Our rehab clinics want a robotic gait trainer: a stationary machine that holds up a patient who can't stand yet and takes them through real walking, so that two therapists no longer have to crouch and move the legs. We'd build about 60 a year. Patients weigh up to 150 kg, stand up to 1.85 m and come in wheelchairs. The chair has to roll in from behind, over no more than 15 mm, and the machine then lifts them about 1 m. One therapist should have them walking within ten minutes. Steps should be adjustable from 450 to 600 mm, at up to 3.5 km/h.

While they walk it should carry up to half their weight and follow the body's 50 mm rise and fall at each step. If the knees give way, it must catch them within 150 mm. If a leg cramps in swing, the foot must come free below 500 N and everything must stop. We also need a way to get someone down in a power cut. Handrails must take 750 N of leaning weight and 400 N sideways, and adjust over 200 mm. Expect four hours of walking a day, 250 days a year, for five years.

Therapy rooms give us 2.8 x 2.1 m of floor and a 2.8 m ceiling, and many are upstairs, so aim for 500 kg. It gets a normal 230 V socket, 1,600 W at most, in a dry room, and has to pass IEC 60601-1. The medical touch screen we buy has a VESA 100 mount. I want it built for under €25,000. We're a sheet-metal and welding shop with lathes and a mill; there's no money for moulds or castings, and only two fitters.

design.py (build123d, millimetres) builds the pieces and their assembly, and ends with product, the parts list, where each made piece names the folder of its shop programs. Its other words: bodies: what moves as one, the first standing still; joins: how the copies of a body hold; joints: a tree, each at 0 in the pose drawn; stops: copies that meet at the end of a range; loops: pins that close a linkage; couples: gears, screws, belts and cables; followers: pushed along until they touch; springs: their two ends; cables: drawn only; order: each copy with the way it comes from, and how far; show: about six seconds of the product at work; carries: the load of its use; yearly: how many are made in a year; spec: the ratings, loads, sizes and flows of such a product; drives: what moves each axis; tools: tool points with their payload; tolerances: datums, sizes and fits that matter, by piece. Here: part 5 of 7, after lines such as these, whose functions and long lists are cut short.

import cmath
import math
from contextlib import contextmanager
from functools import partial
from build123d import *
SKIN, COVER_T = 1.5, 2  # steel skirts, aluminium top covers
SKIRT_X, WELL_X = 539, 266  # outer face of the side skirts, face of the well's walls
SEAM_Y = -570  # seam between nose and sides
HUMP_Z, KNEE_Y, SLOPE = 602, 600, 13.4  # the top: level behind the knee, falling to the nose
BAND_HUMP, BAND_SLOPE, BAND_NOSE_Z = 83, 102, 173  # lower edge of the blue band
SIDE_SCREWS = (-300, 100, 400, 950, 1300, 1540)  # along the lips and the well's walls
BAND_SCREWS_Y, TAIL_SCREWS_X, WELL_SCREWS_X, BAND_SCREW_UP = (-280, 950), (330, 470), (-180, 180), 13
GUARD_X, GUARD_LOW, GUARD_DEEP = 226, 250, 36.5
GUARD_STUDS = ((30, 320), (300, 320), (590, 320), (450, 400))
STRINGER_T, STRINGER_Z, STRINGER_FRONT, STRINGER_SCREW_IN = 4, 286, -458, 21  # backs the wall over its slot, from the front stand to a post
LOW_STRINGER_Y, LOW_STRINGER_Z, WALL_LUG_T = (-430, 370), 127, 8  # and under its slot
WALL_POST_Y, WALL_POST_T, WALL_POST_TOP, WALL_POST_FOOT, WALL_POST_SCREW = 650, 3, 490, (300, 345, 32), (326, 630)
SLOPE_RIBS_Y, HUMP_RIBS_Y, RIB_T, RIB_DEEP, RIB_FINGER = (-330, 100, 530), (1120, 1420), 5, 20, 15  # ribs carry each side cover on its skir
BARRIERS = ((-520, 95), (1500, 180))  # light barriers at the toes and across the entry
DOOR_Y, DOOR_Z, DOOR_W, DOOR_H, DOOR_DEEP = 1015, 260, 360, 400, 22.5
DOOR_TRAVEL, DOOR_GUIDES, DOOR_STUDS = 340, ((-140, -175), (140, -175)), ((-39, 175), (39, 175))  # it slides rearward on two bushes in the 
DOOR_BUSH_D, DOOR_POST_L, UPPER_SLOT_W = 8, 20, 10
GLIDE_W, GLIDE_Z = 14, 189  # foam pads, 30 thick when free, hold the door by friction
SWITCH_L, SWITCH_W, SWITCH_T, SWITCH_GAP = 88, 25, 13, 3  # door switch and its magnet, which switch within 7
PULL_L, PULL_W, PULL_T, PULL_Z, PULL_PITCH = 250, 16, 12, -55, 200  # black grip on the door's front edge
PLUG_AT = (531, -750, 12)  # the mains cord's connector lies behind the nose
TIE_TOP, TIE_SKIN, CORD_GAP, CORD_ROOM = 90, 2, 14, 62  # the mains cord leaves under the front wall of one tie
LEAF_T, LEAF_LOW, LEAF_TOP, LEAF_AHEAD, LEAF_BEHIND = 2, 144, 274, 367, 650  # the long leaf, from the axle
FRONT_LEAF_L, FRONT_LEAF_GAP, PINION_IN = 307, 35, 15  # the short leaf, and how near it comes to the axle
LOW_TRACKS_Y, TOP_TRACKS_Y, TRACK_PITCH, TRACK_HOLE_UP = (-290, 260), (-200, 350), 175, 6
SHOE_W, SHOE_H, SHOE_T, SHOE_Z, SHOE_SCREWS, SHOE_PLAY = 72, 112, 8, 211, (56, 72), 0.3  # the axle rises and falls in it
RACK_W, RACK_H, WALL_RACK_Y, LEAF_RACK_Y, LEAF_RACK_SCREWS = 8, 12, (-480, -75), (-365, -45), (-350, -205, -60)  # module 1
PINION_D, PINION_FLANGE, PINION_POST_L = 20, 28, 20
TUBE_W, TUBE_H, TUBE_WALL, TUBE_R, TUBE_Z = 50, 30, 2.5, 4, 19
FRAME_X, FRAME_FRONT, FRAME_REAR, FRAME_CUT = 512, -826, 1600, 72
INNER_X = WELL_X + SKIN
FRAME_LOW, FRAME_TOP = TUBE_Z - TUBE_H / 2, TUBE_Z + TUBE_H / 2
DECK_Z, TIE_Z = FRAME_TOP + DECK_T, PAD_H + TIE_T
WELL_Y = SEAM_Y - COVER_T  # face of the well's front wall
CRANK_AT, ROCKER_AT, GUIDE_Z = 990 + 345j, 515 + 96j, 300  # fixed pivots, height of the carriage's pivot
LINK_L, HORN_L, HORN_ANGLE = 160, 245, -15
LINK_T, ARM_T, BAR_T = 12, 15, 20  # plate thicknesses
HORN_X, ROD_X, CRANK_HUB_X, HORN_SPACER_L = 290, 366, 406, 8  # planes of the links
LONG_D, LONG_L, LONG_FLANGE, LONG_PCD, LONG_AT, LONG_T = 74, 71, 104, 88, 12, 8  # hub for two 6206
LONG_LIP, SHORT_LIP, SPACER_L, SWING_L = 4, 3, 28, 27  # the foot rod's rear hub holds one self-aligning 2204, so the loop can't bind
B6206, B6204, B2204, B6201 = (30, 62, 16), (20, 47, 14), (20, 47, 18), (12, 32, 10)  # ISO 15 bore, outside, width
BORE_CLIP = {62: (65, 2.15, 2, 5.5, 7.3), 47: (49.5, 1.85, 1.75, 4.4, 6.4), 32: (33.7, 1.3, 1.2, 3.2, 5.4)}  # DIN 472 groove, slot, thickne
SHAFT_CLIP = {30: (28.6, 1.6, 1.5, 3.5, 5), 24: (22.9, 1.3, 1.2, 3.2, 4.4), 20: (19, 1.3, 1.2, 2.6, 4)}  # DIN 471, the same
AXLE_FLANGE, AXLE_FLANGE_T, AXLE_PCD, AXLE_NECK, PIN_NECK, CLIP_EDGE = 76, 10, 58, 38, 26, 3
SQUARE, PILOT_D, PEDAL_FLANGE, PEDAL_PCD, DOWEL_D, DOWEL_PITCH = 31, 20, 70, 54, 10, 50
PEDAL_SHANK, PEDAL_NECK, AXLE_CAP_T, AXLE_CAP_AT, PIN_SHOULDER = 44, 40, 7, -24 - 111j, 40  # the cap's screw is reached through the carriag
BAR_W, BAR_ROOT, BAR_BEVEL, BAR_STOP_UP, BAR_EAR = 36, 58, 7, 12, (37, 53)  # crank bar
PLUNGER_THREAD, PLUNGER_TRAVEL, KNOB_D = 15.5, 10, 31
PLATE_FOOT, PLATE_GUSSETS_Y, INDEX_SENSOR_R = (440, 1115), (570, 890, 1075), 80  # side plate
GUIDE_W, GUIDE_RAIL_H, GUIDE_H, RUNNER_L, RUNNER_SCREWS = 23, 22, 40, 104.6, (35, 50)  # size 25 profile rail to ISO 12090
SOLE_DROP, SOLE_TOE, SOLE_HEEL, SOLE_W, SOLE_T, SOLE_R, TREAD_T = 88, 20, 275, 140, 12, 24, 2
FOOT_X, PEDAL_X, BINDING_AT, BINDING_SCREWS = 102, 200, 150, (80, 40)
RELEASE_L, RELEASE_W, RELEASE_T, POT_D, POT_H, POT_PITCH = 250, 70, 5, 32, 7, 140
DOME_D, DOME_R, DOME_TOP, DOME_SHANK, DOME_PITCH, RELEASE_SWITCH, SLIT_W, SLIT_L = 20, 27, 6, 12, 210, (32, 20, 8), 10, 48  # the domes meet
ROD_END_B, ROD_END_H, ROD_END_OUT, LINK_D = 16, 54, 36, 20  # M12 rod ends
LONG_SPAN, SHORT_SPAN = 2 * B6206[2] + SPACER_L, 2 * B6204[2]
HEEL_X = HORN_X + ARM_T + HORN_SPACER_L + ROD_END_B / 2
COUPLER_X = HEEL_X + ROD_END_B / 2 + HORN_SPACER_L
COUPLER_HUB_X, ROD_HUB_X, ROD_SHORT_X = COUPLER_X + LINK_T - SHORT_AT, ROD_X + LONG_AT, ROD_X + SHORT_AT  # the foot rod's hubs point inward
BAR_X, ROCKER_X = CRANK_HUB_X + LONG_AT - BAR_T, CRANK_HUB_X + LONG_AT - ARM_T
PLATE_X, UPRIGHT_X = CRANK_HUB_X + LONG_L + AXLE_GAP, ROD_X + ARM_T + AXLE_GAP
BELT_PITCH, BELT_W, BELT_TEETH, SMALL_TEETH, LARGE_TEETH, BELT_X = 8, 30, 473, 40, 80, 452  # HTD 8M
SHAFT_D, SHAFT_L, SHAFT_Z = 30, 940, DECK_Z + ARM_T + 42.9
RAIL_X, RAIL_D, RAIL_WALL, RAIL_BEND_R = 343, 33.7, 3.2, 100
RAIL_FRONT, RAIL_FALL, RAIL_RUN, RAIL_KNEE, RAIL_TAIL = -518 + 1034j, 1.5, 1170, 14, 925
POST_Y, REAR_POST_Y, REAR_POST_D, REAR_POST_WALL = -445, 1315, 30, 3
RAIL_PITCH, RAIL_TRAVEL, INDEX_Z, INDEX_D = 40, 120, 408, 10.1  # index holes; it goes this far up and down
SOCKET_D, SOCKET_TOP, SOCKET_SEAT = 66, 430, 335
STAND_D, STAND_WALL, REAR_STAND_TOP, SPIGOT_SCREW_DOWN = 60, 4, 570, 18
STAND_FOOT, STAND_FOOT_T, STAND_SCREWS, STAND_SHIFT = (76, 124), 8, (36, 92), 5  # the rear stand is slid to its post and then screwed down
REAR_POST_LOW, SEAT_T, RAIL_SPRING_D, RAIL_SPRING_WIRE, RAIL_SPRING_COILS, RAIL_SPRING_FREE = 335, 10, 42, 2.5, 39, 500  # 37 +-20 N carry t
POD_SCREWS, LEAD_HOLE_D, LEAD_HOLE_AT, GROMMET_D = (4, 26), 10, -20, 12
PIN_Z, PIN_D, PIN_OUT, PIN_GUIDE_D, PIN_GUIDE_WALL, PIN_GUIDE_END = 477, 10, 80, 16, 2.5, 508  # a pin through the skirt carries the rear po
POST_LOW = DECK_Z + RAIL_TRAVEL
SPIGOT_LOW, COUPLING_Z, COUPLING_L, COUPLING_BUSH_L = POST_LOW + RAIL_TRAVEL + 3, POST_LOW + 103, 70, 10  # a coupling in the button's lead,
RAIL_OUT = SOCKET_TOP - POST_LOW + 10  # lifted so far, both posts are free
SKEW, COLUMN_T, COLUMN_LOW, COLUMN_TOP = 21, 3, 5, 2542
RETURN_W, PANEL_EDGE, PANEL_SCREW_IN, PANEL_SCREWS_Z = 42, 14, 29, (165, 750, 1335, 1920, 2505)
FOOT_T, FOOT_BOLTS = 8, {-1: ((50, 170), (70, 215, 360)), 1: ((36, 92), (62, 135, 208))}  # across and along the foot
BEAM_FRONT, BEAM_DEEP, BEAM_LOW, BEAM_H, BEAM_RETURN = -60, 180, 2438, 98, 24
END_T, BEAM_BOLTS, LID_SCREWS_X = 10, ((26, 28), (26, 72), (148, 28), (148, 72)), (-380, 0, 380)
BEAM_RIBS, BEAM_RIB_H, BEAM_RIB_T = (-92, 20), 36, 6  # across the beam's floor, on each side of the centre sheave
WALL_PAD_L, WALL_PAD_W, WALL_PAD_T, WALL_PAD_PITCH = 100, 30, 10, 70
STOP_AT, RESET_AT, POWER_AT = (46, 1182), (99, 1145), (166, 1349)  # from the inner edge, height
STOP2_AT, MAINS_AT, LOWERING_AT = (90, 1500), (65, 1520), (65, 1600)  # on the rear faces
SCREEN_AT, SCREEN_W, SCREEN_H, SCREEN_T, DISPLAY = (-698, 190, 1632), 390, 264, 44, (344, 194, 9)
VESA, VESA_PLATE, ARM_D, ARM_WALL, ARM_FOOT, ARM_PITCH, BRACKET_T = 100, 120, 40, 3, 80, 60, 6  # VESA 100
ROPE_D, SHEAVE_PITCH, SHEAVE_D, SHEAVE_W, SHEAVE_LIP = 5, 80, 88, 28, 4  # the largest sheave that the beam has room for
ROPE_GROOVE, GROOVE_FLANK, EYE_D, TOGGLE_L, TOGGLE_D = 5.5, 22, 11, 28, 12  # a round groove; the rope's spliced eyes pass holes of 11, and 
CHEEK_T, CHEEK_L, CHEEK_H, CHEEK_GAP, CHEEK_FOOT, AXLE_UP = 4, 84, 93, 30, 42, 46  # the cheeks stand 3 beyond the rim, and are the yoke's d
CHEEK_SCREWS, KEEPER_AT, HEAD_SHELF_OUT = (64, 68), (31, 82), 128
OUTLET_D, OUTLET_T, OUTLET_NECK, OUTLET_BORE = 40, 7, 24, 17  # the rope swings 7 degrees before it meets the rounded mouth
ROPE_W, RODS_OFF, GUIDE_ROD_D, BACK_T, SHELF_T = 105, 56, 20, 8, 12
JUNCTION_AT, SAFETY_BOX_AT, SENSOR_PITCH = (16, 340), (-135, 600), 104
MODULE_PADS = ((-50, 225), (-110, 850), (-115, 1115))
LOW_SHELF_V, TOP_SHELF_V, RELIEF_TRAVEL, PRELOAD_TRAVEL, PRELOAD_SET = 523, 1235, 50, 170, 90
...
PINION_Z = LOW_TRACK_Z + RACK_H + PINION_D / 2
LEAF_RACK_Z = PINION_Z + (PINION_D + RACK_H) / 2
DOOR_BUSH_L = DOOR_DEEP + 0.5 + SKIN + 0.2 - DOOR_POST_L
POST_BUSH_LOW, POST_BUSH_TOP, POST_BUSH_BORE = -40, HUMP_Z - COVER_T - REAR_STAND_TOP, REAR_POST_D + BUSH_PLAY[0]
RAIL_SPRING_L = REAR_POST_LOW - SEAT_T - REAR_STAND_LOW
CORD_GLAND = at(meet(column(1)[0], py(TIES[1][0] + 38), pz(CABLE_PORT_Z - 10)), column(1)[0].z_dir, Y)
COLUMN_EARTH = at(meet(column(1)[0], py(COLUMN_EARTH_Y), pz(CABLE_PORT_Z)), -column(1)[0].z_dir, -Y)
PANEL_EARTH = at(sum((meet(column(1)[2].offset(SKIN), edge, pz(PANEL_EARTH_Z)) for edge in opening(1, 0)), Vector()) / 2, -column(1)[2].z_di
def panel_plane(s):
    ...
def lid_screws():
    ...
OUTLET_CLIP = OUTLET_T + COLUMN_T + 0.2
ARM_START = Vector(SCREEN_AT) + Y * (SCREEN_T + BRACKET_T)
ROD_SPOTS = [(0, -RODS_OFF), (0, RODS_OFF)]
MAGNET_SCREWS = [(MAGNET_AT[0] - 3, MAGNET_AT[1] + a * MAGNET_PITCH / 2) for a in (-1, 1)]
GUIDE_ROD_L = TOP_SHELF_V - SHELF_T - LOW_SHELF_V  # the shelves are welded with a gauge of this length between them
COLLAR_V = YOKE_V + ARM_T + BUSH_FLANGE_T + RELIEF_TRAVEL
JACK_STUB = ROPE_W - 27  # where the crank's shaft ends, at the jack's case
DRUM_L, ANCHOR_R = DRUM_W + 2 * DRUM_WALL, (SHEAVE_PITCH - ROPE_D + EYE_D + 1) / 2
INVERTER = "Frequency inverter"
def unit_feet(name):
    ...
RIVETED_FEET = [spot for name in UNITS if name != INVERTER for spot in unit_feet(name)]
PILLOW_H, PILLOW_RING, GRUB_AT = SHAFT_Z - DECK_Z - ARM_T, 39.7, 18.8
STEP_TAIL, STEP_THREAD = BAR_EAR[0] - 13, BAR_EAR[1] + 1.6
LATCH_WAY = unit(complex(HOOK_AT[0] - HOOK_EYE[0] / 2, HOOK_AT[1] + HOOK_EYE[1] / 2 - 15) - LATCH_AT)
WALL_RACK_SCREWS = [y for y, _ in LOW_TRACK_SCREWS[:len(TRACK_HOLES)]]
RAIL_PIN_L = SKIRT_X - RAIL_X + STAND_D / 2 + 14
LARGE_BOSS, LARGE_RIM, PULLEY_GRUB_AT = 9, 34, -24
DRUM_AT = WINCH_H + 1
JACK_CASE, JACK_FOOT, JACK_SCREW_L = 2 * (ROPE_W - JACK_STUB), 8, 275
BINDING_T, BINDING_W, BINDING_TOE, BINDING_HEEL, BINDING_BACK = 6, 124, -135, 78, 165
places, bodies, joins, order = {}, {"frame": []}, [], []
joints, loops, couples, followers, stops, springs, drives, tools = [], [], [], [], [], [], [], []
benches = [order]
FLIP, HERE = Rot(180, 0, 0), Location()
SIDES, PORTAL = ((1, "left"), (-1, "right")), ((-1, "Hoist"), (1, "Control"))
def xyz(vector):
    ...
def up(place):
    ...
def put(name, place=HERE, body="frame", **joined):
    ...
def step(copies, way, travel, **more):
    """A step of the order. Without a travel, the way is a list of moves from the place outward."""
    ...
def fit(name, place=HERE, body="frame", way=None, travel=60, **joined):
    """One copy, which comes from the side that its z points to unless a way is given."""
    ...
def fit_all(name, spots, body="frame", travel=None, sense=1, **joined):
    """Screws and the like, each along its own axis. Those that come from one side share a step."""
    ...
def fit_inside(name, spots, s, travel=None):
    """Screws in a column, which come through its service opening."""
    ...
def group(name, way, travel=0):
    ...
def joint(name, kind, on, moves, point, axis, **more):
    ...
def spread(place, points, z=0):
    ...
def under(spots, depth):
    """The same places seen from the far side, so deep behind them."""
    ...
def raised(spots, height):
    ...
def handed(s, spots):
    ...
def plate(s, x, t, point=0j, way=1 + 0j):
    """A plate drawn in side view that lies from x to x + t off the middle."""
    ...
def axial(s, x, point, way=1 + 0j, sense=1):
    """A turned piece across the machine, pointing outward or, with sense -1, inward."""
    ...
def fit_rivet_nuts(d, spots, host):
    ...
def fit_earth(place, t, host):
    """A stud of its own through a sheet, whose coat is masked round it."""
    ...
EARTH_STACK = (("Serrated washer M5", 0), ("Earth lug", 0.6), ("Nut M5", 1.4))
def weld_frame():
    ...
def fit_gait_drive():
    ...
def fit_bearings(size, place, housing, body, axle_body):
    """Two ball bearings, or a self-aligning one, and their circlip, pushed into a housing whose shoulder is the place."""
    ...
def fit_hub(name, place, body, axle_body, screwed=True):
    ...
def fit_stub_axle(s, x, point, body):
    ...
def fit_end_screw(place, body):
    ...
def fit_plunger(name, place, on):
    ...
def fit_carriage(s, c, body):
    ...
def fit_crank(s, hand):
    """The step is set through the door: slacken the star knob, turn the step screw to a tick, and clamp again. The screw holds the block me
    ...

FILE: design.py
def fit_shutter(s, hand, m):
    """Tracks, leaves and racks, on the back of the well's wall."""
    long, short, pinion = (f"{hand} {name}" for name in ("long leaf", "short leaf", "pinion"))
    inside = lambda x, spots, sense=1: [axial(s, x, complex(*spot), sense=sense) for spot in spots]
    track = lambda y, z, way: at((s * (INNER_X + TRACK_W / 2), y, z), way, Y)
    edge = complex((m.real + AXLE_PATH[0].real) / 2 - FRONT_LEAF_GAP, 0)
    post, behind = edge + complex(-PINION_IN, PINION_Z), INNER_X + TRACK_W
    for ys, z, way in ((TOP_TRACKS_Y, TOP_TRACK_Z, -Z), (LOW_TRACKS_Y, LOW_TRACK_Z, Z)):
        for y in ys:
            fit("Shutter track", track(y, z, way), way=X * s, travel=20)
    wall_rack = fit("Wall rack", plate(s, behind, RACK_W), way=X * s, travel=20)
    fit_all("Button screw M4x20", inside(WELL_X, LOW_TRACK_SCREWS, -1))
    fit_all("Nut M4", inside(behind, TOP_TRACK_STUDS + LOW_TRACK_SCREWS[len(WALL_RACK_SCREWS):]), travel=12)
    with group(long, -Y, m.real + LEAF_BEHIND - SEAM_Y + 10):  # both leaves slide in from the wall's front end
        fit("Long leaf", plate(s, LEAF_X, LEAF_T, m.real + 0j), long)
        _, leaf_rack = (fit(name, plate(s, LEAF_X + LEAF_T, t, m.real + 0j), long, way=X * s, travel=10) for name, t in (("Shutter shoe", SHOE_T), ("Leaf rack", RACK_W)))
        fit_all("Button screw M3x8", inside(LEAF_X, [(m.real + y, SHOE_Z + z) for y, z in grid(*SHOE_SCREWS)] + [(m.real + y, LEAF_RACK_Z) for y in LEAF_RACK_SCREWS], -1), long)
    with group(short, -Y, edge.real - SEAM_Y + 10):
        leaf = fit("Short leaf", plate(s, FRONT_LEAF_X, LEAF_T, edge), short)
        fit(f"Standoff M3x{PINION_POST_L}", axial(s, FRONT_LEAF_X, post), short, way=X * -s, travel=25, press=leaf)
    wheel = fit("Pinion", axial(s, behind + 0.5, post), pinion, travel=15)
    fit("Button screw M3x8", axial(s, FRONT_LEAF_X + PINION_POST_L, post), short, travel=10)

    roll = math.pi * PINION_D / 360
    joint(long, "slide", "frame", long, (s * LEAF_X, m.real, LEAF_LOW), Y)
    joint(short, "slide", "frame", short, (s * FRONT_LEAF_X, edge.real, LEAF_LOW), Y)
    joint(pinion, "hinge", short, pinion, (s * behind, *xy(post)), -X)
    loops.append({"between": [long, f"{hand} pedal"], "at": xyz((s * (LEAF_X + LEAF_T + SHOE_T / 2), *xy(m))), "axis": xyz(X), "type": "slot", "along": xyz(Z)})
    couples.append({"follows": short, "drive": long, "ratio": 0.5, "between": [wheel, leaf_rack], "unit": True})
    couples.append({"follows": pinion, "drive": short, "ratio": 1 / roll, "between": [wheel, wall_rack], "unit": True})


def fit_well_wall(s, hand, m):
    inside = lambda spots: [axial(s, INNER_X, complex(*spot)) for spot in spots]
    level = lambda z: at((s * INNER_X, 0, z if s > 0 else z + STRINGER_T), Z * s, X * s)
    with group(f"{hand} well wall", [Z * 6, X * -s * 40, Z * 600]):
        walls = [fit("Well wall", plate(s, WELL_X, SKIN))]
        strip = fit("Seam strip", plate(s, INNER_X, SKIN), way=X * s, travel=10, weld=walls[0])
        walls.append(fit("Rear wall", plate(s, WELL_X, SKIN), way=X * -s, travel=10, weld=strip))
        post = fit(f"{hand.title()} wall post", way=X * s, weld=walls[0])
        fit("Wall stringer", level(STRINGER_Z), way=X * s, weld=[walls[0], post])
        fit("Low stringer", level(LOW_STRINGER_Z), way=X * s, weld=walls[0])
        for wall, spot in zip(walls, inside(band_screws())):
            fit("Clinch nut M5", spot, travel=10, press=wall)
        fit_all("Track stud", [axial(s, WELL_X, complex(*spot)) for spot in TOP_TRACK_STUDS], travel=25, sense=-1, press=walls[0])
        fit_shutter(s, hand, m)
        with group(f"{hand} guard", X * -s, 20):
            guard = fit(f"{hand.title()} guard")
            fit_all("Standoff M5x40", [axial(s, GUARD_X, complex(*spot)) for spot in GUARD_STUDS], travel=50, sense=-1, press=guard)
        fit_all("Button screw M5x8", inside(GUARD_STUDS))
        fit_all("Light barrier", under(inside(BARRIERS), SKIN), travel=45)
        fit_all("Thin nut M12x1", inside(BARRIERS), travel=45)
    fit_all("Button screw M5x8", [axial(s, WELL_X, complex(y, TUBE_Z), sense=-1) for y in SIDE_SCREWS])
    fit_all("Button screw M6x12", [Pos(s * (INNER_X + STRINGER_SCREW_IN), POST_Y, STRINGER_Z + STRINGER_T), Pos(s * WALL_POST_SCREW[0], WALL_POST_SCREW[1], DECK_Z + WALL_POST_T)])


def sole_place(m, g):
    return at((0, *xy(m)), X, (0, *xy(unit(g - m) * turn(-HORN_ANGLE))))


def fit_pedal(s, hand, m, g):
    pedal, horn_way, inward = f"{hand} pedal", unit(g - m), X * -s
    with group(f"{hand} pedal axle", inward, 130):
        axle = fit("Pedal axle", axial(s, PEDAL_AXLE_X, m, horn_way), pedal)
        fit("Axle collar", axial(s, AXLE_COLLAR_X, m), pedal, travel=130, press=axle)
        fit_all("Dowel 10x20", spread(axial(s, PEDAL_X + AXLE_FLANGE_T, m, horn_way, -1), [(k * DOWEL_PITCH / 2, 0) for k in (-1, 1)]), pedal, travel=25, press=axle)
    fit_all("Countersunk screw M10x25", [axial(s, ROD_HUB_X - LONG_LIP + AXLE_CAP_T, m)], pedal)
    top = sole_place(m, g) * at((BINDING_AT, -SOLE_DROP, s * FOOT_X), Y, X)
    pair = lambda pitch: spread(top, [(k * pitch / 2, 0) for k in (-1, 1)])
    with group(f"{hand} footplate", inward, 12):
        sole = fit(f"{hand.title()} footplate", sole_place(m, g), pedal)
        fit_all("Locating dome", pair(DOME_PITCH), pedal, travel=15, press=sole)
        magnets = fit_all("Pot magnet", pair(POT_PITCH), pedal, travel=15, glue=sole)
        fit("Release switch", top * Pos(0, 0, -1), pedal, travel=15, glue=sole)
    fit_all("Button screw M8x20", spread(axial(s, PEDAL_X - SOLE_T, m, horn_way, -1), ring(PEDAL_PCD)), pedal)
    with group(f"{hand} binding", up(top), 40):
        fit("Release plate", top, pedal, magnet=magnets)
        fit("Tread", top * Pos(0, 0, RELEASE_T), pedal, travel=20)
        binding = fit("Binding", top * Pos(0, 0, RELEASE_T + TREAD_T), pedal, travel=40)
        fit_all("Button screw M6x12", spread(top, grid(*BINDING_SCREWS), RELEASE_T + TREAD_T + BINDING_T), pedal)
    tools.append({"on": binding, "at": xyz(top.position), "payload_kg": 75})


def fit_linkage(s, hand, small):
    crank, block, coupler, rocker, carriage, rod, pedal, link = (f"{hand} {name}" for name in ("crank", "step block", "coupler", "rocker", "carriage", "foot rod", "pedal", "heel link"))
    way, inward = CRANK_WAY * s, X * -s
    a, b, p, q, c, m, g = linkage(way)
    rocker_way, coupler_way, rod_way, horn_way = unit(b - ROCKER_AT), unit(b - a), unit(q - c), unit(g - m)
    clip = lambda d, x, point, body, shaft: fit(f"Shaft circlip {d}", axial(s, x, point, sense=-1), body, travel=25, snap=shaft)

    fit_carriage(s, c, carriage)
    axles = [fit_stub_axle(s, x, point, body) for x, point, body in ((UPRIGHT_X, c, carriage), (PLATE_X, CRANK_AT, "frame"), (PLATE_X, ROCKER_AT, "frame"))]
    crank_pin, large = fit_crank(s, hand)
    clip(30, CRANK_HUB_X + LONG_LIP, CRANK_AT, "frame", axles[1])
    belt = put("Belt", plate(s, BELT_X - BELT_W / 2, BELT_W))
    benches[-1].append({"put": [belt], "in_place": "wound"})  # it is endless: it is laid on the crank's pulley, and the small pulley goes onto its key with the belt round it, through the deck's notch, while the drive is slid back
    with group(rocker, inward, 110):
        fit("Rocker", plate(s, ROCKER_X, ARM_T, ROCKER_AT, rocker_way), rocker)
        fit_hub("Long hub", axial(s, CRANK_HUB_X, ROCKER_AT, rocker_way), rocker, "frame")
        rocker_pin, rod_pin = (fit(name, axial(s, ROCKER_X + ARM_T - 0.5, point, sense=-1), rocker) for name, point in (("Rocker pin", b), ("Rod pin", q)))
        for point in (b, q):
            fit_end_screw(axial(s, ROCKER_X + ARM_T, point), rocker)
    clip(30, CRANK_HUB_X + LONG_LIP, ROCKER_AT, "frame", axles[2])
    with group(rod, inward, 100):
        fit("Foot rod", plate(s, ROD_X, ARM_T, c, rod_way), rod)
        for point, body in ((c, carriage), (m, pedal)):
            fit_hub("Long hub", axial(s, ROD_HUB_X, point, rod_way, -1), rod, body)
        fit_hub("Swing hub", axial(s, ROD_SHORT_X, q, rod_way, -1), rod, rocker)
        fit("Axle cap", axial(s, ROD_HUB_X - LONG_LIP, m), pedal, travel=15)
    clip(30, ROD_HUB_X - LONG_LIP - LONG_SPAN, c, carriage, axles[0])
    clip(20, ROD_SHORT_X - SHORT_LIP - B2204[2], q, rocker, rod_pin)
    fit("Axle spacer", axial(s, HORN_X + ARM_T, m), pedal, way=inward, travel=15)
    with group(coupler, inward, 60):
        fit("Coupler", plate(s, COUPLER_X, LINK_T, a, coupler_way), coupler)
        for point, body in ((a, block), (b, rocker)):
            fit_hub("Short hub", axial(s, COUPLER_HUB_X, point, coupler_way), coupler, body)
        fit("Horn spacer", axial(s, COUPLER_X, p, sense=-1), coupler, travel=10)
        with group(link, inward, 30):
            ends = [(at((s * HEEL_X, *xy(end)), (0, *xy(unit(end - other))), (0, *xy(unit(end - other) * 1j))), body) for end, other, body in ((p, g, coupler), (g, p, pedal))]
            fit("Heel link", ends[0][0] * Pos(0, 0, -ROD_END_OUT) * FLIP, link)
            for end, body in ends:
                fit("Thin nut M12", end * Pos(0, 0, -ROD_END_OUT), link, travel=10)
                step([put("Rod end", end, link), put("Rod end ball", end, body)], up(end), 30)
        fit_all("Screw M12x35", [axial(s, HEEL_X - ROD_END_B / 2, p, sense=-1)], coupler)
        fit("Horn spacer", axial(s, HEEL_X - ROD_END_B / 2, g, sense=-1), pedal, travel=10)
        fit("Horn", axial(s, HORN_X, m, horn_way), pedal, way=inward, travel=20)
        fit_all("Screw M12x35", [axial(s, HEEL_X + ROD_END_B / 2, g)], pedal)
    clip(20, COUPLER_HUB_X + SHORT_LIP, a, block, crank_pin)
    clip(20, COUPLER_HUB_X + SHORT_LIP, b, rocker, rocker_pin)
    fit_well_wall(s, hand, m)
    fit_pedal(s, hand, m, g)

    pivot = lambda x, point: (s * x, *xy(point))
    joint(coupler, "hinge", block, coupler, pivot(COUPLER_X + LINK_T, a), X)
    joint(rocker, "hinge", "frame", rocker, pivot(PLATE_X - LONG_L / 2, ROCKER_AT), X)
    joint(f"{hand} travel", "slide", "frame", carriage, (s * CARRIAGE_X, c.real, CARRIAGE_Z), Y)
    joint(f"{hand} lift", "hinge", carriage, rod, pivot(ROD_X + ARM_T, c), X)
    joint(f"{hand} pitch", "hinge", rod, pedal, pivot(ROD_X + ARM_T, m), X)
    joint(link, "hinge", pedal, link, pivot(HEEL_X, g), X)  # its rod ends are ball joints that work in one plane
    for one, other, x, point in ((coupler, rocker, COUPLER_X + LINK_T, b), (rod, rocker, ROD_X + ARM_T, q), (link, coupler, HEEL_X, p)):
        loops.append({"between": [one, other], "at": xyz(pivot(x, point)), "axis": xyz(X)})
    couples.append({"follows": crank, "drive": "gait", "between": [large, small], "belt": belt})


def fit_rail_guides(s, hand):
    x, body = s * RAIL_X, f"{hand} spring seat"
    with group(f"{hand} socket", Z, 80):
        socket = fit("Socket", Pos(x, POST_Y, SOCKET_SEAT))
        fit_all("Socket liner", [at((x, POST_Y, SOCKET_TOP), -Z), at((x, POST_Y, SPIGOT_LOW), Z)], travel=15, sense=-1, press=socket)
    rear = lambda z: at((x, REAR_POST_Y, z), Z, X * -s)
    with group(f"{hand} rear stand", Z, 60):
        foot = fit("Stand foot", rear(DECK_Z))
        stand = fit("Rear stand", rear(REAR_STAND_LOW), weld=foot)
        fit("Pin guide", axial(s, RAIL_X + STAND_D / 2, complex(REAR_POST_Y, PIN_Z)), weld=stand)
    bolts = spread(rear(REAR_STAND_LOW), grid(*STAND_SCREWS))
    fit_all("Washer M8", bolts, travel=10)
    fit_all("Screw M8x16", raised(bolts, 1.6))
    spring = fit("Rail spring", rear(REAR_STAND_LOW), travel=REAR_STAND_TOP)
    fit("Spring seat", seat := rear(REAR_POST_LOW - SEAT_T), body, travel=REAR_STAND_TOP - RAIL_SPRING_L)
    fit("Post bush", rear(REAR_STAND_TOP))
    fit_all("Button screw M6x12", [at((s * (RAIL_X - STAND_D / 2), y, z - SPIGOT_SCREW_DOWN), X * -s) for y, z in ((POST_Y, SOCKET_SEAT), (REAR_POST_Y, REAR_STAND_TOP))])
    joint(body, "slide", "frame", body, seat.position, Z, range=[-RAIL_TRAVEL, REAR_STAND_TOP + POST_BUSH_LOW - REAR_POST_LOW])
    springs.append({"copy": spring, "from": ["frame", xyz(rear(REAR_STAND_LOW).position)], "to": [body, xyz(seat.position)]})


def fit_skirt(s, hand):
    with group(f"{hand} skirt", Z, 600):
        skirt, body = fit(f"{hand.title()} skirt"), f"{hand} door"
        fit_all("Clinch nut M5", under(handed(s, tail_screws()), SKIN), travel=10, press=skirt)
        face = axial(s, SKIRT_X + 0.5 + DOOR_DEEP, complex(DOOR_Y, DOOR_Z), s + 0j)
        guides, studs = (under(spread(face, spots), 0) for spots in (DOOR_GUIDES, DOOR_STUDS))
        with group(body, X * s, 20):
            door = fit("Door", face, body)
            fit_all(f"Standoff M5x{DOOR_POST_L}", guides, body, travel=30, sense=-1, press=door)
            fit_all("Standoff M5x25", studs, body, travel=30, sense=-1, press=door)
            fit_all("Door glide", under(spread(face, [(0, a * GLIDE_Z) for a in (-1, 1)]), SKIN), body, travel=25, glue=door)
            fit("Door pull", pull := face * at((-s * DOOR_W / 2, PULL_Z, -13), X * -s, Y), body)
            fit_all("Button screw M4x10", under(spread(pull, [(a * PULL_PITCH / 2, 0) for a in (-1, 1)]), SKIN), body)
        fit_all("Door bush", raised(guides, DOOR_POST_L), body, travel=10)
        fit_all("Button screw M5x20", raised(guides, DOOR_POST_L + DOOR_BUSH_L + 3), body)
        fit("Door magnet", axial(s, SKIRT_X + 0.5 + DOOR_DEEP - 25, complex(DOOR_Y, studs[0].position.Z), sense=-1), body, travel=20)
        fit_all("Button screw M5x20", raised(studs, 25 + SWITCH_T), body)
        pins = [axial(s, SKIRT_X, complex(spot.position.Y, SWITCH_Z), sense=-1) for spot in studs]
        fit_all("Switch stud", pins, travel=25, sense=-1, press=skirt)
        fit("Door switch", axial(s, SKIRT_X - SKIN, complex(DOOR_Y, SWITCH_Z), sense=-1), travel=25)
        fit_all("Nut M5", raised(pins, SKIN + SWITCH_T), travel=10)
        joint(body, "slide", "frame", body, face.position, Y, range=[0, DOOR_TRAVEL])
    fit_all("Button screw M5x8", [axial(s, FRAME_X + SKIN, complex(y, TUBE_Z)) for y in SIDE_SCREWS])


def fit_covers():
    fit("Tie lug", tie_lug_screw() * Pos(0, 0, -TIE_SKIN), way=Z)
    fit_all("Button screw M5x10", [tie_lug_bolt()])
    well_screws = [at((x, WELL_Y, WELL_BAND_Z + BAND_SCREW_UP), Y) for x in WELL_SCREWS_X]
    with group("well front", Z, 300):
        wall = fit("Well front", at((0, WELL_Y, 0), -Y, X))
        fit_all("Clinch nut M5", under(well_screws, SKIN), travel=10, press=wall)
    fit_all("Button screw M5x8", [at((x, WELL_Y, TUBE_Z), Y) for x in WELL_SCREWS_X])
    for s, hand in SIDES:
        fit("Index sensor", sensor := axial(s, PLATE_X - 8, CRANK_AT - 1j * INDEX_SENSOR_R, sense=-1), way=X * s, travel=45)
        fit_all("Thin nut M12x1", under([sensor], 8 + LINK_T), travel=30)
        fit_rail_guides(s, hand)
        slope = meet(column(s)[0], tie_faces(s)[0], pz(1)) - meet(column(s)[0], tie_faces(s)[0], pz(0))
        fit("Control tie cover" if s > 0 else "Hoist tie cover", way=[slope * 24 + Z * 10, *[Y * -120] * (s < 0), slope * 100], travel=0)
        fit_all("Button screw M5x10", tie_screws(s) + [tie_lug_screw()] * (s < 0))
        fit_skirt(s, hand)
    fit("Nose skirt", way=-Y, travel=300)
    fit_all("Button screw M5x8", nose_screws())
    fit("Nose cover", travel=150)
    fit_all("Button screw M5x8", raised(well_screws, COVER_T))
    for s, hand in SIDES:
        with group(f"{hand} cover", Z, 200):
            hump = fit(f"{hand.title()} hump cover")
            slope = fit(f"{hand.title()} slope cover", way=-Y, travel=20, weld=hump)
            for name, cover, top, ys in (("Slope rib", slope, SLOPE_PLANE, SLOPE_RIBS_Y), ("Hump rib", hump, pz(HUMP_Z), HUMP_RIBS_Y)):
                for y in ys:
                    fit(name, at(meet(top, px(0), py(y)), (X * s).cross(top.z_dir), X * s), way=-top.z_dir, travel=BAND_SLOPE + 10, weld=cover)
        fit_all("Button screw M5x8", raised(handed(s, tail_screws()) + [axial(s, WELL_X, complex(*spot), sense=-1) for spot in band_screws()], COVER_T))


def pod_place(s):
    return plate(1, s * RAIL_X, 0, RAIL_FRONT, RAIL_WAY) * Pos(POD_AT, 0, 0)


def fit_handrail(s, hand):
    body, x = f"{hand} handrail", s * RAIL_X
    rail_place, pod = plate(1, x, 0, RAIL_FRONT, RAIL_WAY), pod_place(s)
    front, tail = Vector(0, *xy(-RAIL_WAY)), Vector(0, *xy(RAIL_DOWN))
    copy = 1 if s > 0 else 2
    fit("Cable bush", Pos(x, POST_Y, FRAME_TOP), way=-Z, travel=10, snap=f"Deck-{copy}")
    with group(body, Z, 480):
        rail = fit("Handrail", rail_place, body)
        post = fit("Front post", Pos(x, POST_Y, POST_LOW), body, way=-Z, weld=rail)
        rear_post = fit("Rear post", Pos(x, REAR_POST_Y, REAR_POST_LOW), body, way=-Z, weld=rail)
        fit("Rail cap", at(Vector(x, *xy(RAIL_CORNER)) + tail * RAIL_TAIL, tail), body, glue=rail)
        fit("Rail cap", at(rail_place.position, front), body, glue=rail)
        housing = fit("Button pod", pod, body, way=pod.y_axis.direction)
        fit_all("Button screw M4x40", [pod * at((along, -RAIL_D / 2, 0), -Y) for along in POD_SCREWS], body)
        fit("Rail button", pod * POD_BUTTON, body, travel=15, glue=housing)
        with group(f"{hand} coupling", -Z, 180):  # it is drawn out by its lead and parted when the rail is lifted out
            coupling = fit("Lead coupling", Pos(x, POST_Y, COUPLING_Z), body)
            bush = fit("Coupling bush", Pos(x, POST_Y, COUPLING_Z + COUPLING_BUSH_L), body, way=-Z, travel=35, press=coupling)
        joins.append([bush, post, "press"])
    pin = fit_plunger(f"{hand} rail plunger", at((x, POST_Y - SOCKET_D / 2, INDEX_Z), -Y), "frame")
    rear_pin = fit("Rail pin", seat := axial(s, SKIRT_X, complex(REAR_POST_Y, PIN_Z)), f"{hand} rail pin", travel=RAIL_PIN_L + 10)
    joint(f"{hand} rail pin", "slide", "frame", f"{hand} rail pin", seat.position, up(seat), range=[0, RAIL_PIN_L], comes_out=True)
    joint(body, "slide", "frame", body, (x, POST_Y, INDEX_Z), Z, range=[-RAIL_TRAVEL, RAIL_OUT], after={f"{hand} rail plunger": PLUNGER_TRAVEL, f"{hand} rail pin": PIN_OUT}, holds_by=[pin, post], comes_out=True)
    followers.append({"joint": f"{hand} spring seat", "between": [f"Spring seat-{copy}", rear_post], "toward": 1})
    stops.append({"joint": f"{hand} rail pin", "at": 0, "between": [rear_pin, f"{hand.title()} skirt-1"]})
    stops.append({"joint": body, "at": -RAIL_TRAVEL, "between": [post, f"Deck-{copy}"]})


def fit_sheave(name, seat, on, seat_t, way, axle="Screw M12x55", keepers=(-1, 1)):
    """A sheave between two cheeks that are screwed to a plate from behind."""
    middle = seat * at((0, 0, AXLE_UP), Y)
    with group(name, way, 0 if isinstance(way, list) else 120):
        with group(name + " wheel", up(middle), 30):
            sheave = fit("Sheave", middle * Pos(0, 0, -SHEAVE_W / 2), name)
            fit_bearings(B6201, middle * Pos(0, 0, -B6201[2]), sheave, name, on)
        for k, side in enumerate((middle, middle * FLIP)):
            fit("Sheave spacer", side * Pos(0, 0, B6201[2]), on, travel=10)
            fit("Sheave cheek", seat * Rot(0, 0, 180 * k), on, way=up(side), travel=10)
        outside = CHEEK_GAP / 2 + CHEEK_T
        fit(axle, middle * Pos(0, 0, outside), on)
        fit("Lock nut M12", middle * FLIP * Pos(0, 0, outside), on, travel=20)
        spots = [seat * at((k * KEEPER_AT[0], outside, KEEPER_AT[1]), Y) for k in keepers]
        fit_all("Screw M5x45", spots, on)
        fit_all("Lock nut M5", under(spots, 2 * outside), on, travel=10)
        fit_all("Lock nut M6", spread(seat, grid(*CHEEK_SCREWS), CHEEK_T), on, travel=10)
    screws = {COLUMN_T: "Button screw M6x16", BACK_T: "Screw M6x20", SHELF_T: "Screw M6x25", ARM_T: "Screw M6x30"}[seat_t], under(spread(seat, grid(*CHEEK_SCREWS)), seat_t)
    fit_inside(*screws, -1) if name == "head sheave" else fit_all(*screws, on)
    joint(name, "hinge", on, name, middle.position, up(middle))


def in_module(u, v, w, z=Z, x=X):
    return MODULE.location * at((u, v, w), z, x)

def fit_relief_module():
    level = lambda v, u=JACK_U, z=-Y: in_module(u, v, ROPE_W, z)
    rods = lambda v, z=Y: [in_module(JACK_U, v, ROPE_W + w, z) for _, w in ROD_SPOTS]
    along, into = MODULE.y_dir, MODULE.z_dir
    with group("relief module", [MODULE.x_dir * 17, BEAM_WAY * -320]):
        back = fit("Back plate", in_module(0, 0, BACK_W - BACK_T))
        low, top = (fit(name, level(v), way=into, weld=back) for name, v in (("Low shelf", LOW_SHELF_V), ("Top shelf", TOP_SHELF_V)))
        for u in (JACK_U - 49, JACK_U + 49):
            fit("Gusset", in_module(u - LINK_T / 2, LOW_SHELF_V - SHELF_T, BACK_W, X, Z), way=into, weld=[back, low])
        for u in (TURN_U - 20, JACK_U + 49):
            fit("Gusset", in_module(u - LINK_T / 2, TOP_SHELF_V - SHELF_T, BACK_W, X, Z), way=into, weld=[back, top])
        with group("spring unit", into, 200):  # the yoke's pull goes up the springs or the rods into the top shelf, where the turning sheave's pull balances it
            yoke = fit("Yoke", level(YOKE_V + ARM_T), "yoke")
            bushes = fit_all("Guide bush", rods(YOKE_V + ARM_T, -Y), "yoke", travel=40, sense=-1, press=yoke)
            fit("Position magnet", in_module(JACK_U + MAGNET_AT[0], YOKE_V + ARM_T, ROPE_W + MAGNET_AT[1], Y), "yoke", travel=15)
            fit_all("Screw M4x16", [in_module(JACK_U + u, YOKE_V + ARM_T + MAGNET_SIZE[2], ROPE_W + w, Y) for u, w in MAGNET_SCREWS], "yoke")
            fit_sheave("yoke sheave", level(YOKE_V), "yoke", ARM_T, -along)
            cheek = f"Sheave cheek-{len(places['Sheave cheek'])}"
            for k, (foot, seat) in enumerate(zip(rods(LOW_SHELF_V), rods(COLLAR_V))):
                with group(f"guide rod {k + 1}", along, 130):
                    rod = fit("Guide rod", foot)
                    collar = fit("Stop collar", seat, way=-along, travel=COLLAR_V + COLLAR_L - LOW_SHELF_V + 10)
                    fit("Collar pin", seat * at((-12, 0, COLLAR_L / 2), X), travel=30, press=rod)
            for seat in rods(YOKE_V + ARM_T + BUSH_FLANGE_T):
                spring = fit("Relief spring", seat, "yoke", travel=GUIDE_ROD_L)
                springs.append({"copy": spring, "from": ["yoke", xyz(seat.position)], "to": ["preload plate", xyz(seat.position + along * SPRING_L)]})
            with group("preload plate", along, 150):
                pusher = fit("Preload plate", level(PRELOAD_V + ARM_T), "preload plate")
                fit_all("Guide bush", rods(PRELOAD_V), "preload plate", travel=40, sense=-1, press=pusher)
        fit_all("Screw M10x30", under(rods(LOW_SHELF_V), SHELF_T) + rods(TOP_SHELF_V))
        jack, shaft = level(TOP_SHELF_V, z=Y), in_module(JACK_U, JACK_V, ROPE_W, -Z, Y)
        step([put("Jack case", jack), gear := put("Jack input", shaft, "relief crank"), spindle := put("Jack screw", level(PRELOAD_V + ARM_T, z=Y), "preload plate")], along, 180)
        fit_all("Screw M6x20", spread(jack, grid(*JACK_SCREWS), JACK_FOOT))
        fit("Lock nut M12", level(PRELOAD_V), "preload plate", travel=20)
        fit("Relief bearing", bearing := in_module(JACK_U, JACK_V, BACK_W), way=along, travel=60)
        screws = spread(bearing, [(a * HAND_BEARING_PITCH / 2, 0) for a in (-1, 1)], HAND_BEARING_T)
        fit_all("Large washer M5", screws, travel=10)
        fit_all("Button screw M5x20", raised(screws, 1))
        fit_sheave("turning sheave", level(TOP_SHELF_V, TURN_U, Y), "frame", SHELF_T, along, "Load pin")
        winch = in_module(DRUM_U, WINCH_V, BACK_W)
        step(motor := [put("Winch motor", winch), put("Winch shaft", winch, "drum")], into, 60)
        fit_all("Screw M8x20", under(spread(winch, grid(WINCH_SCREWS, WINCH_SCREWS)), BACK_T))
        drum = fit("Drum", winch * Pos(0, 0, DRUM_AT), "drum")
        fit("Wide washer M10", winch * Pos(0, 0, DRUM_AT + DRUM_L), "drum", travel=10)
        fit_all("Screw M10x20", [winch * Pos(0, 0, DRUM_AT + DRUM_L + 1.5)], "drum")
        fit("Rope toggle", winch * at((0, ANCHOR_R, DRUM_AT + DRUM_L + TOGGLE_D / 2), X), "drum", way=into, travel=20)
        for name, spot in (("Travel sensor", TRAVEL_SENSOR_AT), ("Junction box", JUNCTION_AT), ("Safety box", SAFETY_BOX_AT)):
            fit(name, box := in_module(*spot, BACK_W))
            fit_all("Button screw M4x10", spread(box, [(0, b * SENSOR_PITCH / 2) for b in (-1, 1)], 4))
    fit_inside("Screw M8x16", [in_module(u + a * WALL_PAD_PITCH / 2, v, BACK_W) for u, v in MODULE_PADS for a in (-1, 1)], -1)
    outside = -HAND_GAP - HAND_ARM_T
    with group("relief crank", -into, 110):
        stub = fit("Relief shaft", in_module(JACK_U, JACK_V, outside), "relief crank")
        fit("Relief arm", in_module(JACK_U, JACK_V, outside), "relief crank", way=-into, weld=stub)
        fit("Handle", in_module(JACK_U - HAND_R, JACK_V, outside, -Z), "relief crank", travel=20)
    step([put("Set screw M5x5", in_module(JACK_U, JACK_V + HAND_SHAFT_D / 2, JACK_STUB - 12, Y), "relief crank")], [along * 150, MODULE.x_dir * -30, BEAM_WAY * -200], 0)

    turns = 360 / JACK_LEAD
    joint("relief", "slide", "frame", "yoke", level(YOKE_V).position, along, range=[0, RELIEF_TRAVEL], holds_by="load")
    joint("preload", "slide", "frame", "preload plate", level(PRELOAD_V).position, along)
    joint("relief crank", "hinge", "frame", "relief crank", shaft.position, into, range=[(PRELOAD_SET - PRELOAD_TRAVEL) * turns, PRELOAD_SET * turns], holds_by=[gear, "Jack case-1"])
    joint("winch", "hinge", "frame", "drum", winch.position + into * WINCH_H, into, range=[round(mm * 360 / math.pi / SHEAVE_PITCH) for mm in (-HOIST_UP, HOIST_DOWN)])
    couples.append({"follows": "preload", "drive": "relief crank", "ratio": 1 / turns, "between": [spindle, gear], "unit": True})
    couples.append({"follows": "hoist", "drive": "winch", "ratio": math.pi * SHEAVE_PITCH / 360, "drum": drum})  # the yoke, too, pays out rope, twice its own travel
    stops.extend([{"joint": "relief", "at": 0, "between": [cheek, low]}, {"joint": "relief", "at": RELIEF_TRAVEL, "between": [bushes[1], collar]}])
    stops.append({"joint": "relief crank", "at": (PRELOAD_SET - PRELOAD_TRAVEL) * turns, "between": [spindle, "Jack case-1"]})
    drives.append({"joint": "winch", "by": motor, "rated": 120, "peak": 140, "speed": 57, "brake": True})


def on_tray(u, v, w=TRAY_T):
    return TRAY.location * Pos(u, v, COLUMN_T + WALL_PAD_T + w)


def fit_tray():
    studs = [on_tray(x, BOARD_V + y, 0) for x, y in grid(*BOARD_HOLES)]
    with group("tray", [TRAY.x_dir * -40, TRAY.z_dir * 40 - TRAY.x_dir * 11, TRAY.z_dir * 150]):
        tray = fit("Tray", on_tray(0, 0, 0))
        fit_all("Standoff M3x10", studs, travel=15, sense=-1, press=tray)
        fit_rivet_nuts(4, [on_tray(*spot) for spot in RIVETED_FEET], tray)
        fit("Control board", on_tray(0, BOARD_V, BOARD_UP))
        fit_all("Button screw M3x8", raised(studs, BOARD_UP + BOARD_T))
        fit("Heat sink", on_tray(*UNITS[INVERTER][:2]))  # thermal paste on its base and under its legs
        fit_all("Button screw M4x8", under([on_tray(*spot) for spot in unit_feet(INVERTER)], TRAY_T))
        for name, (u, v, *_) in UNITS.items():
            seat = TRAY_T + SINK_H * (name == INVERTER)
            fit(name, on_tray(u, v, seat))
            fit_all("Button screw M4x8", [on_tray(*spot, seat + TRAY_T) for spot in unit_feet(name)])
        fit_earth(on_tray(*EARTH_AT, 0), TRAY_T, tray)
    fit_inside("Screw M8x10", [on_tray(a * WALL_PAD_PITCH / 2, v) for a in (-1, 1) for v in TRAY_PADS_V], 1)


def fit_control(name, place, nut, s):
    if name == "Stop button":
        body = f"stop button {len(places.get(name, ())) + 1}"
        step([put(name, place), put("Stop button head", place, body)], up(place), 55)
        joint(body, "slide", "frame", body, place.position, -up(place), range=[0, 5])
    else:
        fit(name, place, travel=45)
    fit_inside(nut, under([place], COLUMN_T), s, 50)


def fit_column(s, name):
    frame, pads = (TRAY, [(0, v) for v in TRAY_PADS_V]) if s > 0 else (MODULE, MODULE_PADS)
    with group(f"{name.lower()} column", Z, 100):
        front = fit(f"{name} column")
        for u, v in pads:
            fit("Wall pad", frame.location * Pos(u, v, COLUMN_T), weld=front)
        inside = [fit("Head shelf", HEAD_SEAT.location, way=HEAD_SEAT.y_dir - BEAM_WAY * 0.6, travel=20, weld=front)] if s < 0 else []
        back = fit(f"{name} column back", way=Y, weld=[front, *inside])
        fit(f"{name} foot", Pos(0, 0, TIE_Z), way=-rise(s, 1, 3)[0], weld=[front, back])
        fit(f"{name} cap", Pos(0, 0, COLUMN_TOP - COLUMN_T), way=rise(s, 1, 3)[0], travel=10, weld=[front, back])
        for host, spots in ((front, panel_screws(s)[:len(PANEL_SCREWS_Z)]), (back, panel_screws(s)[len(PANEL_SCREWS_Z):])):
            fit_rivet_nuts(5, spots, host)
        if s < 0:
            fit_control("Stop button", on_face(s, 3, STOP2_AT), "Panel nut M22", s)
            fit_control("Power button", on_face(s, 1, POWER_AT), "Panel nut M22", s)
        else:
            fit_control("Mains switch", on_face(s, 3, MAINS_AT), "Panel nut M22", s)
            fit_control("Lowering button", on_face(s, 3, LOWERING_AT), "Panel nut M22", s)
            fit_control("Cable gland", CORD_GLAND, "Gland nut", s)
            fit("Earth stud", COLUMN_EARTH, way=-up(COLUMN_EARTH), travel=15, press=front)
            for part, height in EARTH_STACK:
                fit_inside(part, raised([COLUMN_EARTH], COLUMN_T + height), s, 20)
    fit_inside("Screw M12x20", [Pos(x, y, TIE_Z + FOOT_T) for x, y in foot_bolts(s)], s)


def fit_portal():
    with group("beam", -Y, 400):
        beam = fit("Beam")
        for along in BEAM_RIBS:
            middle = BEAM_ACROSS * (BEAM_FRONT + BEAM_DEEP / 2) * BEAM_ACROSS.Y + Z * (BEAM_LOW + COLUMN_T)
            fit("Beam rib", at(middle + BEAM_WAY * along, BEAM_WAY, BEAM_ACROSS), way=BEAM_WAY * math.copysign(1, along), travel=600, weld=beam)
        for s, name in PORTAL:
            fit(f"{name} beam end", beam_end(s).location, way=BEAM_WAY * s, weld=beam)
        fit_rivet_nuts(5, [Pos(spot) for spot in lid_screws()], beam)
        outlet = fit("Rope outlet", mouth := at((0, 0, BEAM_LOW - OUTLET_T), Z, BEAM_WAY), way=-Z)
        fit(f"Shaft circlip {OUTLET_NECK}", mouth * Pos(0, 0, OUTLET_CLIP), travel=15, snap=outlet)
        fit_sheave("centre sheave", BEAM_SEAT.location, "frame", COLUMN_T, [Z * 10, BEAM_ACROSS * 25, Z * 120], keepers=(1,))
    for s in (-1, 1):
        fit_inside("Screw M10x16", spread(beam_end(s).location * (HERE if s > 0 else Rot(0, 180, 0)), [(s * x, y) for x, y in BEAM_BOLTS], COLUMN_T), s)
    fit_sheave("head sheave", HEAD_SEAT.location, "frame", BACK_T, [HEAD_SEAT.y_dir * 15 - BEAM_WAY * 10, BEAM_WAY * -200], keepers=(-1,))
    screen = at(SCREEN_AT, -Y, X)
    with group("screen", SCREEN_FOOT.z_dir, 60):
        foot = fit("Arm foot", SCREEN_FOOT.location)
        arm = fit("Screen arm", Pos(ARM_START), way=-Y, weld=foot)
        fit("VESA plate", screen * Pos(0, 0, -SCREEN_T - BRACKET_T), weld=arm)
        step([case := put("Screen case", screen), put("Display", screen, glue=case), put("Key bar", screen, glue=case)], -Y, 30)
        fit_all("Screw M4x12", under(spread(screen, grid(VESA, VESA)), SCREEN_T + BRACKET_T))
    fit_inside("Screw M6x10", under(spread(SCREEN_FOOT.location, grid(ARM_PITCH, ARM_PITCH)), COLUMN_T), -1)
    fit_relief_module()
    fit_tray()
    fit_control("Stop button", on_face(1, 1, STOP_AT), "Panel nut M22", 1)
    fit_control("Reset button", on_face(1, 1, RESET_AT), "Thin nut M12x1", 1)
    fit("Beam lid", Pos(0, 0, BEAM_LOW + BEAM_H))
    fit_all("Button screw M5x8", [Pos(spot + Z * COVER_T) for spot in lid_screws()])
    for s, name in PORTAL:
        with group(f"{name.lower()} panel", panel_plane(s).z_dir, 60):
            panel = fit(f"{name} panel", panel_plane(s).location)
            if s > 0:
                fit_earth(PANEL_EARTH, SKIN, panel)
        fit_all("Button screw M5x8", raised(panel_screws(s), SKIN))


def fit_spreader():
    floor = SWIVEL_LOW + SWIVEL_FLOOR
    with group("spreader", -Z, 100):
        sleeve, hooks = fit("Spreader sleeve", at((0, 0, SPREADER_Z), X, Z), "spreader"), []
        for s, hand in SIDES:
            side = at((0, 0, SPREADER_Z), Y * -s, X * s)
            arm = fit("Spreader arm", side, "spreader", way=X * s, weld=sleeve)
            end = side * Pos(*xy(BOW_END), 0)
            cap = fit("Spreader cap", at(end.position, (s, 0, -tan(BOW_ANGLE)), (s * tan(BOW_ANGLE), 0, 1)), "spreader", weld=arm)
            hooks.append(fit("Hook", end, "spreader", way=(s, 0, -tan(BOW_ANGLE)), weld=cap))
            pivot = end * at((*xy(LATCH_AT), 0), Z, (*xy(LATCH_WAY), 0))
            step([latch := put("Latch", pivot, f"{hand} latch")], X * -s, 28, turn={"at": xyz((pivot * Pos(10, 0, 0)).position), "axis": xyz(up(pivot)), "angle": 35})
            fit("Latch rivet", pivot * Pos(0, 0, LATCH_GRIP / 2), "spreader", travel=20)
            joint(f"{hand} latch", "hinge", "spreader", f"{hand} latch", pivot.position, up(pivot), range=[0, LATCH_SWING], holds_by="hand")
            stops.append({"joint": f"{hand} latch", "at": 0, "between": [latch, hooks[-1]]})
        fit("Thin nut M12", Pos(0, 0, SPREADER_Z + SLEEVE_D / 2), "spreader", travel=10)
        fit("Stem collar", Pos(0, 0, SPREADER_Z + SLEEVE_D / 2 + 6), "spreader", travel=10)
        with group("swivel", Z, 60):
            fit("Swivel body", Pos(0, 0, SWIVEL_LOW), "swivel")
            step([put("Thrust housing washer", Pos(0, 0, floor), "swivel"), put("Thrust shaft washer", Pos(0, 0, floor + 6.2), "spreader")], Z, 100)
        fit_all("Screw M12x70", [Pos(0, 0, floor + 9)], "spreader", travel=160)
        with group("rope end", Z, 50):
            fit("Swivel cap", Pos(0, 0, SWIVEL_LOW + SWIVEL_L), "swivel")
            fit("Rope toggle", at((0, 0, SWIVEL_LOW + SWIVEL_L - SWIVEL_SPIGOT - TOGGLE_D / 2), X), "swivel", way=-Z)
    benches[-1].append({"put": [put("Harness", HERE, "spreader", rests=hooks)], "in_place": "threaded"})  # its loops go in through the hooks' mouths
    joint("hoist", "cord", "frame", "swivel", (0, 0, BEAM_LOW - OUTLET_T), -Z)
    joint("swivel", "hinge", "swivel", "spreader", (0, 0, floor + 6.2), Z)
    tools.append({"on": sleeve, "at": [0, 0, SPREADER_Z], "payload_kg": 150})


def lay_out():
    weld_frame()
    small = fit_gait_drive()
    for s, hand in SIDES:
        fit_linkage(s, hand, small[s])
    for s, name in PORTAL:
        fit_column(s, name)
    fit_covers()
    fit_portal()
    for s, hand in SIDES:
        fit_handrail(s, hand)
    fit_spreader()
    fit("Mains plug", at(PLUG_AT, Y), way=X)


lay_out()


# ---- Materials and finishes

WHITE, BLUE, FRAME_GREY, ZINC, STAINLESS = "#ece9e2 paint", "#4f8bb8 paint", "dark grey paint", "zinc steel", "stainless steel"
S235, DC01, C45, SHEET_AL, BAR_AL, V2A, POM = "mild steel S235", "steel DC01", "steel C45", "aluminium 5052-H32", "aluminium 6061-T6", "stainless steel 304", "acetal (POM)"
MADE = {
    (S235, FRAME_GREY): ("Nose tube", "Corner tube", "Side tube", "Inner tube", "Cross tube", "Well tube", "Floor bar", "Deck", "Rail bed", "Bearing pad", "Tension lug", "Side plate", "Gusset", "Front stand", "Rear stand", "Pin guide",
                         "Stand foot", "Stand gusset", "Wall lug", "Axle pad", "Torque bracket", "Hoist tie plate", "Control tie plate", "Carriage foot", "Carriage upright", "Carriage web", "Back plate", "Low shelf", "Top shelf"),
    (S235, WHITE): ("Hoist column", "Hoist column back", "Hoist foot", "Hoist cap", "Control column", "Control column back", "Control foot", "Control cap", "Wall pad", "Head shelf", "Arm foot", "Screen arm", "VESA plate",
                    "Relief shaft", "Relief arm", "Wall stringer", "Low stringer", "Left wall post", "Right wall post"),
    (S235, BLUE): ("Beam", "Beam rib", "Hoist beam end", "Control beam end"),
    (S235, ZINC): ("Long hub", "Short hub", "Swing hub", "Outer spacer", "Inner spacer", "Horn spacer", "Crank bar", "Step block", "Coupler", "Rocker", "Foot rod", "Heel link", "Sheave cheek", "Sheave spacer", "Yoke", "Preload plate",
                   "Clamp bar", "Release plate", "Tie lug"),
    (S235, "#e6e8ea paint"): ("Spreader sleeve", "Spreader arm", "Spreader cap", "Hook"),
    (C45, ZINC): ("Cross shaft", "Stub axle", "Pedal axle", "Crank pin", "Rocker pin", "Rod pin", "Horn", "Axle spacer", "Axle cap"),
    (DC01, WHITE): ("Left skirt", "Right skirt", "Nose skirt", "Well wall", "Rear wall", "Seam strip", "Well front", "Left guard", "Right guard", "Hoist tie cover", "Control tie cover"),
    (SHEET_AL, WHITE): ("Hoist panel", "Control panel"),
    ("galvanised steel DX51D", ZINC): ("Tray",),
    (SHEET_AL, BLUE): ("Left slope cover", "Left hump cover", "Right slope cover", "Right hump cover", "Slope rib", "Hump rib", "Nose cover", "Beam lid", "Door"),
    (SHEET_AL, FRAME_GREY): ("Well floor", "Left footplate", "Right footplate"),
    (SHEET_AL, "aluminium"): ("Long leaf", "Short leaf"),
    (BAR_AL, BLUE): ("Socket",),
    (BAR_AL, "aluminium"): ("Button pod", "Drum"),
    (V2A, STAINLESS): ("Handrail", "Rail cap", "Front post", "Rear post", "Guide rod", "Stop collar", "Rope outlet", "Swivel body", "Swivel cap", "Stem collar", "Locating dome"),
    (POM, "black plastic"): ("Post bush", "Socket liner", "Spring seat", "Guide bush", "Relief bearing", "Sheave", "Door pull", "Door bush", "Shutter track", "Shutter shoe", "Axle collar"),
    ("brass C360", "brass"): ("Gib",),
    ("rubber", "black rubber"): ("Tread",),
    ("spring steel", "blackened steel"): ("Relief spring", "Rail spring"),
    ("FR4", "green plastic"): ("Control board",),
}
pieces = {name: {"folder": name.lower().replace(" ", "_"), "material": material, "finish": finish} for (material, finish), names in MADE.items() for name in names}


def thread(d, start, end, pitch=None, male=False):
    return {"male": male, "d": d, "pitch": pitch or PITCHES[d], "from": list(start), "to": list(end)}


def stud(d, start, end, pitch=None):
    return [thread(d, (0, 0, start), (0, 0, end), pitch, True)]


def sockets(d, spots, start, end, pitch=None):
    return [thread(d, (x, y, start), (x, y, end), pitch) for x, y in spots]


def buy(what, *parts):
    """A bought unit and its parts: name, material, finish, grams and, where it has them, threads."""
    for name, material, finish, grams, *threads in parts:
        pieces[name] = {"bought": what, "material": material, "finish": finish, "grams": grams} | ({"threads": threads[0]} if threads else {})


pieces["Swivel body"]["threads"] = sockets(SWIVEL_THREAD, [(0, 0)], SWIVEL_L, SWIVEL_L - 18, SWIVEL_PITCH)
pieces["Swivel cap"]["threads"] = stud(SWIVEL_THREAD, -4, -SWIVEL_SPIGOT, SWIVEL_PITCH)
STANDARDS = {"Screw": "ISO4762", "Button screw": "ISO7380", "Countersunk screw": "ISO10642", "Set screw": "ISO4026", "Nut": "ISO4032", "Thin nut": "ISO4035", "Lock nut": "ISO7040", "Washer": "ISO7089",
             "Clinch nut": "CLINCH", "Standoff": "STANDOFF", "Dowel": "ISO2338"}
for name in places:
    kind, _, size = name.rpartition(" ")
    if kind in STANDARDS:
        pieces[name] = {"bought": f"{STANDARDS[kind]} {size}", "finish": ZINC}
pieces |= {f"{part} ring {size}": {"bought": f"BEARING {size}"} for part in ("Inner", "Outer") for size in ("6204", "6201")}
pieces |= {"Earth stud": {"bought": "STUD M5x12", "finish": ZINC}, "Switch stud": {"bought": "STUD M5x20", "finish": ZINC}, "Track stud": {"bought": "STUD M4x18", "finish": ZINC},
           "Collar pin": {"bought": "ISO2338 6x24"}}
pieces |= {"Rubber pad": {"bought": "FOOT 40x3"}, "Cable gland": {"bought": "GLAND M16"}, "Gland nut": {"bought": "ISO4035 M16x1.5"}, "Latch rivet": {"bought": f"RIVET {LATCH_PIN}x{LATCH_GRIP:g}"}}
STEEL, BLACK, GREY = "bearing steel 100Cr6", "black plastic", "grey plastic"
buy("deep groove ball bearing 6206-2RS, 30 x 62 x 16", ("Inner ring 6206", STEEL, "bright steel", 75), ("Outer ring 6206", STEEL, "bright steel", 125))
buy("self-aligning ball bearing 2204-2RS, 20 x 47 x 18", ("Inner ring 2204", STEEL, "bright steel", 50), ("Outer ring 2204", STEEL, "bright steel", 90))
buy("axial ball bearing, size 51101", ("Thrust housing washer", STEEL, "ground steel", 14), ("Thrust shaft washer", STEEL, "ground steel", 8))
for kind, standard, table in (("Shaft", 471, SHAFT_CLIP), ("Bore", 472, BORE_CLIP)):
    for d, (groove, slot, t, back, _) in table.items():
        buy(f"{kind.lower()} circlip DIN {standard} {d} x {t}, groove {groove} x {slot}", (f"{kind} circlip {d}", "spring steel", "blackened steel", round(d * t * back / 55, 1)))
        pieces[f"{kind} circlip {d}"]["flexible"] = True
for name, size, grams in (("Large washer M5", "ISO7093 M5, 15 x 1", 1.2), ("Large washer M8", "ISO7093 M8, 24 x 2", 6.2), ("Large washer M10", "ISO7093 M10, 30 x 2.5", 12), ("Wide washer M10", "M10, 40 x 1.5", 14)):
    buy(f"large or penny washer {size}, zinc steel", (name, "mild steel", ZINC, grams))
buy("thick washer DIN 7349 M12, 30 x 6, zinc steel", ("Thick washer M12", "mild steel", ZINC, 27))
buy("serrated lock washer DIN 6798 A M5", ("Serrated washer M5", "spring steel", ZINC, 0.3))
buy("crimp ring terminal M5 for 2.5 mm2 earth wire", ("Earth lug", "copper", "chrome", 1))
buy("parallel key DIN6885 A 8 x 7 x 40, steel C45", ("Key", C45, "bright steel", 17))
buy("rod end M12, male, right-hand, bore 12, 19 kN", ("Rod end", ZINC, ZINC, 59, stud(12, -ROD_END_H, -21)), ("Rod end ball", STEEL, "chrome", 26))
buy("housed ball bearing unit UCP206 with grub screw", ("Pillow block", "cast iron", "green paint", 1160),
    ("Pillow block ring", STEEL, "bright steel", 150, [thread(6, (0, SHAFT_D / 2, GRUB_AT), (0, PILLOW_RING / 2, GRUB_AT))]))
buy("profile rail and carriage 25, long, 680 long, 32.7 kN", ("Profile rail", STEEL, "ground steel", 2180), ("Runner", STEEL, "ground steel", 690, sockets(6, grid(*RUNNER_SCREWS), GUIDE_H, GUIDE_H - 8)))
buy("rubber buffer 20 x 20, one stud M6 x 8", ("Buffer", "rubber", "black rubber", 14, stud(6, 0, -8)))
buy("rigid machine foot, stud M10 x 40, 300 kg", ("Levelling foot", ZINC, ZINC, 50, stud(10, 14, 54)))
buy("self-locking lead screw Tr12 x 3 with machined ends and a round bronze nut 20 x 24", ("Step screw", C45, "bright steel", 115, stud(8, STEP_TAIL, BAR_EAR[0])), ("Step nut", "phosphor bronze", "bronze", 44))
buy("knurled knob 32, bore 8, for a set screw M4", ("Step knob", "aluminium 6061-T6", "black plastic", 33, [thread(4, (4, 0, 5), (9, 0, 5))]))
buy("star knob 40, M8x20 stud, DIN 6336", ("Clamp knob", "PA6 on a steel stud", BLACK, 30, stud(8, 0, -20)))
buy("safety latch for a 10 mm hook, stainless, with its spring", ("Latch", STAINLESS, STAINLESS, 5))
buy("revolving handle 30 x 99, stud M10", ("Handle", "PA6", BLACK, 110, stud(10, 0, -HAND_ARM_T)))
buy("index plunger M16x1.5, short, pin 10, travel 10, spring return", ("Plunger body", ZINC, "blackened steel", 24, stud(16, 0, -PLUNGER_THREAD, 1.5)), ("Plunger knob", "steel pin with a PA6 knob", BLACK, 36))
buy(f"timing belt HTD 8M-30, wound endless to {BELT_TEETH} teeth, 3 kN", ("Belt", "urethane rubber with aramid cords", "black rubber", 700))
pieces["Belt"]["flexible"] = True
buy("timing pulley HTD 40-8M-30, steel, flanged, bore 30 with keyway and set screw",
    ("Small pulley", C45, "blackened steel", 2050, [thread(8, (0, SHAFT_D / 2, PULLEY_GRUB_AT), (0, SHAFT_D, PULLEY_GRUB_AT))]))
buy("timing pulley HTD 80-8M-30, flanged, bore 74, 4 x M8 on 88", ("Large pulley", "cast iron", "blackened steel", 4100, sockets(8, ring(LONG_PCD), 0, 16)))
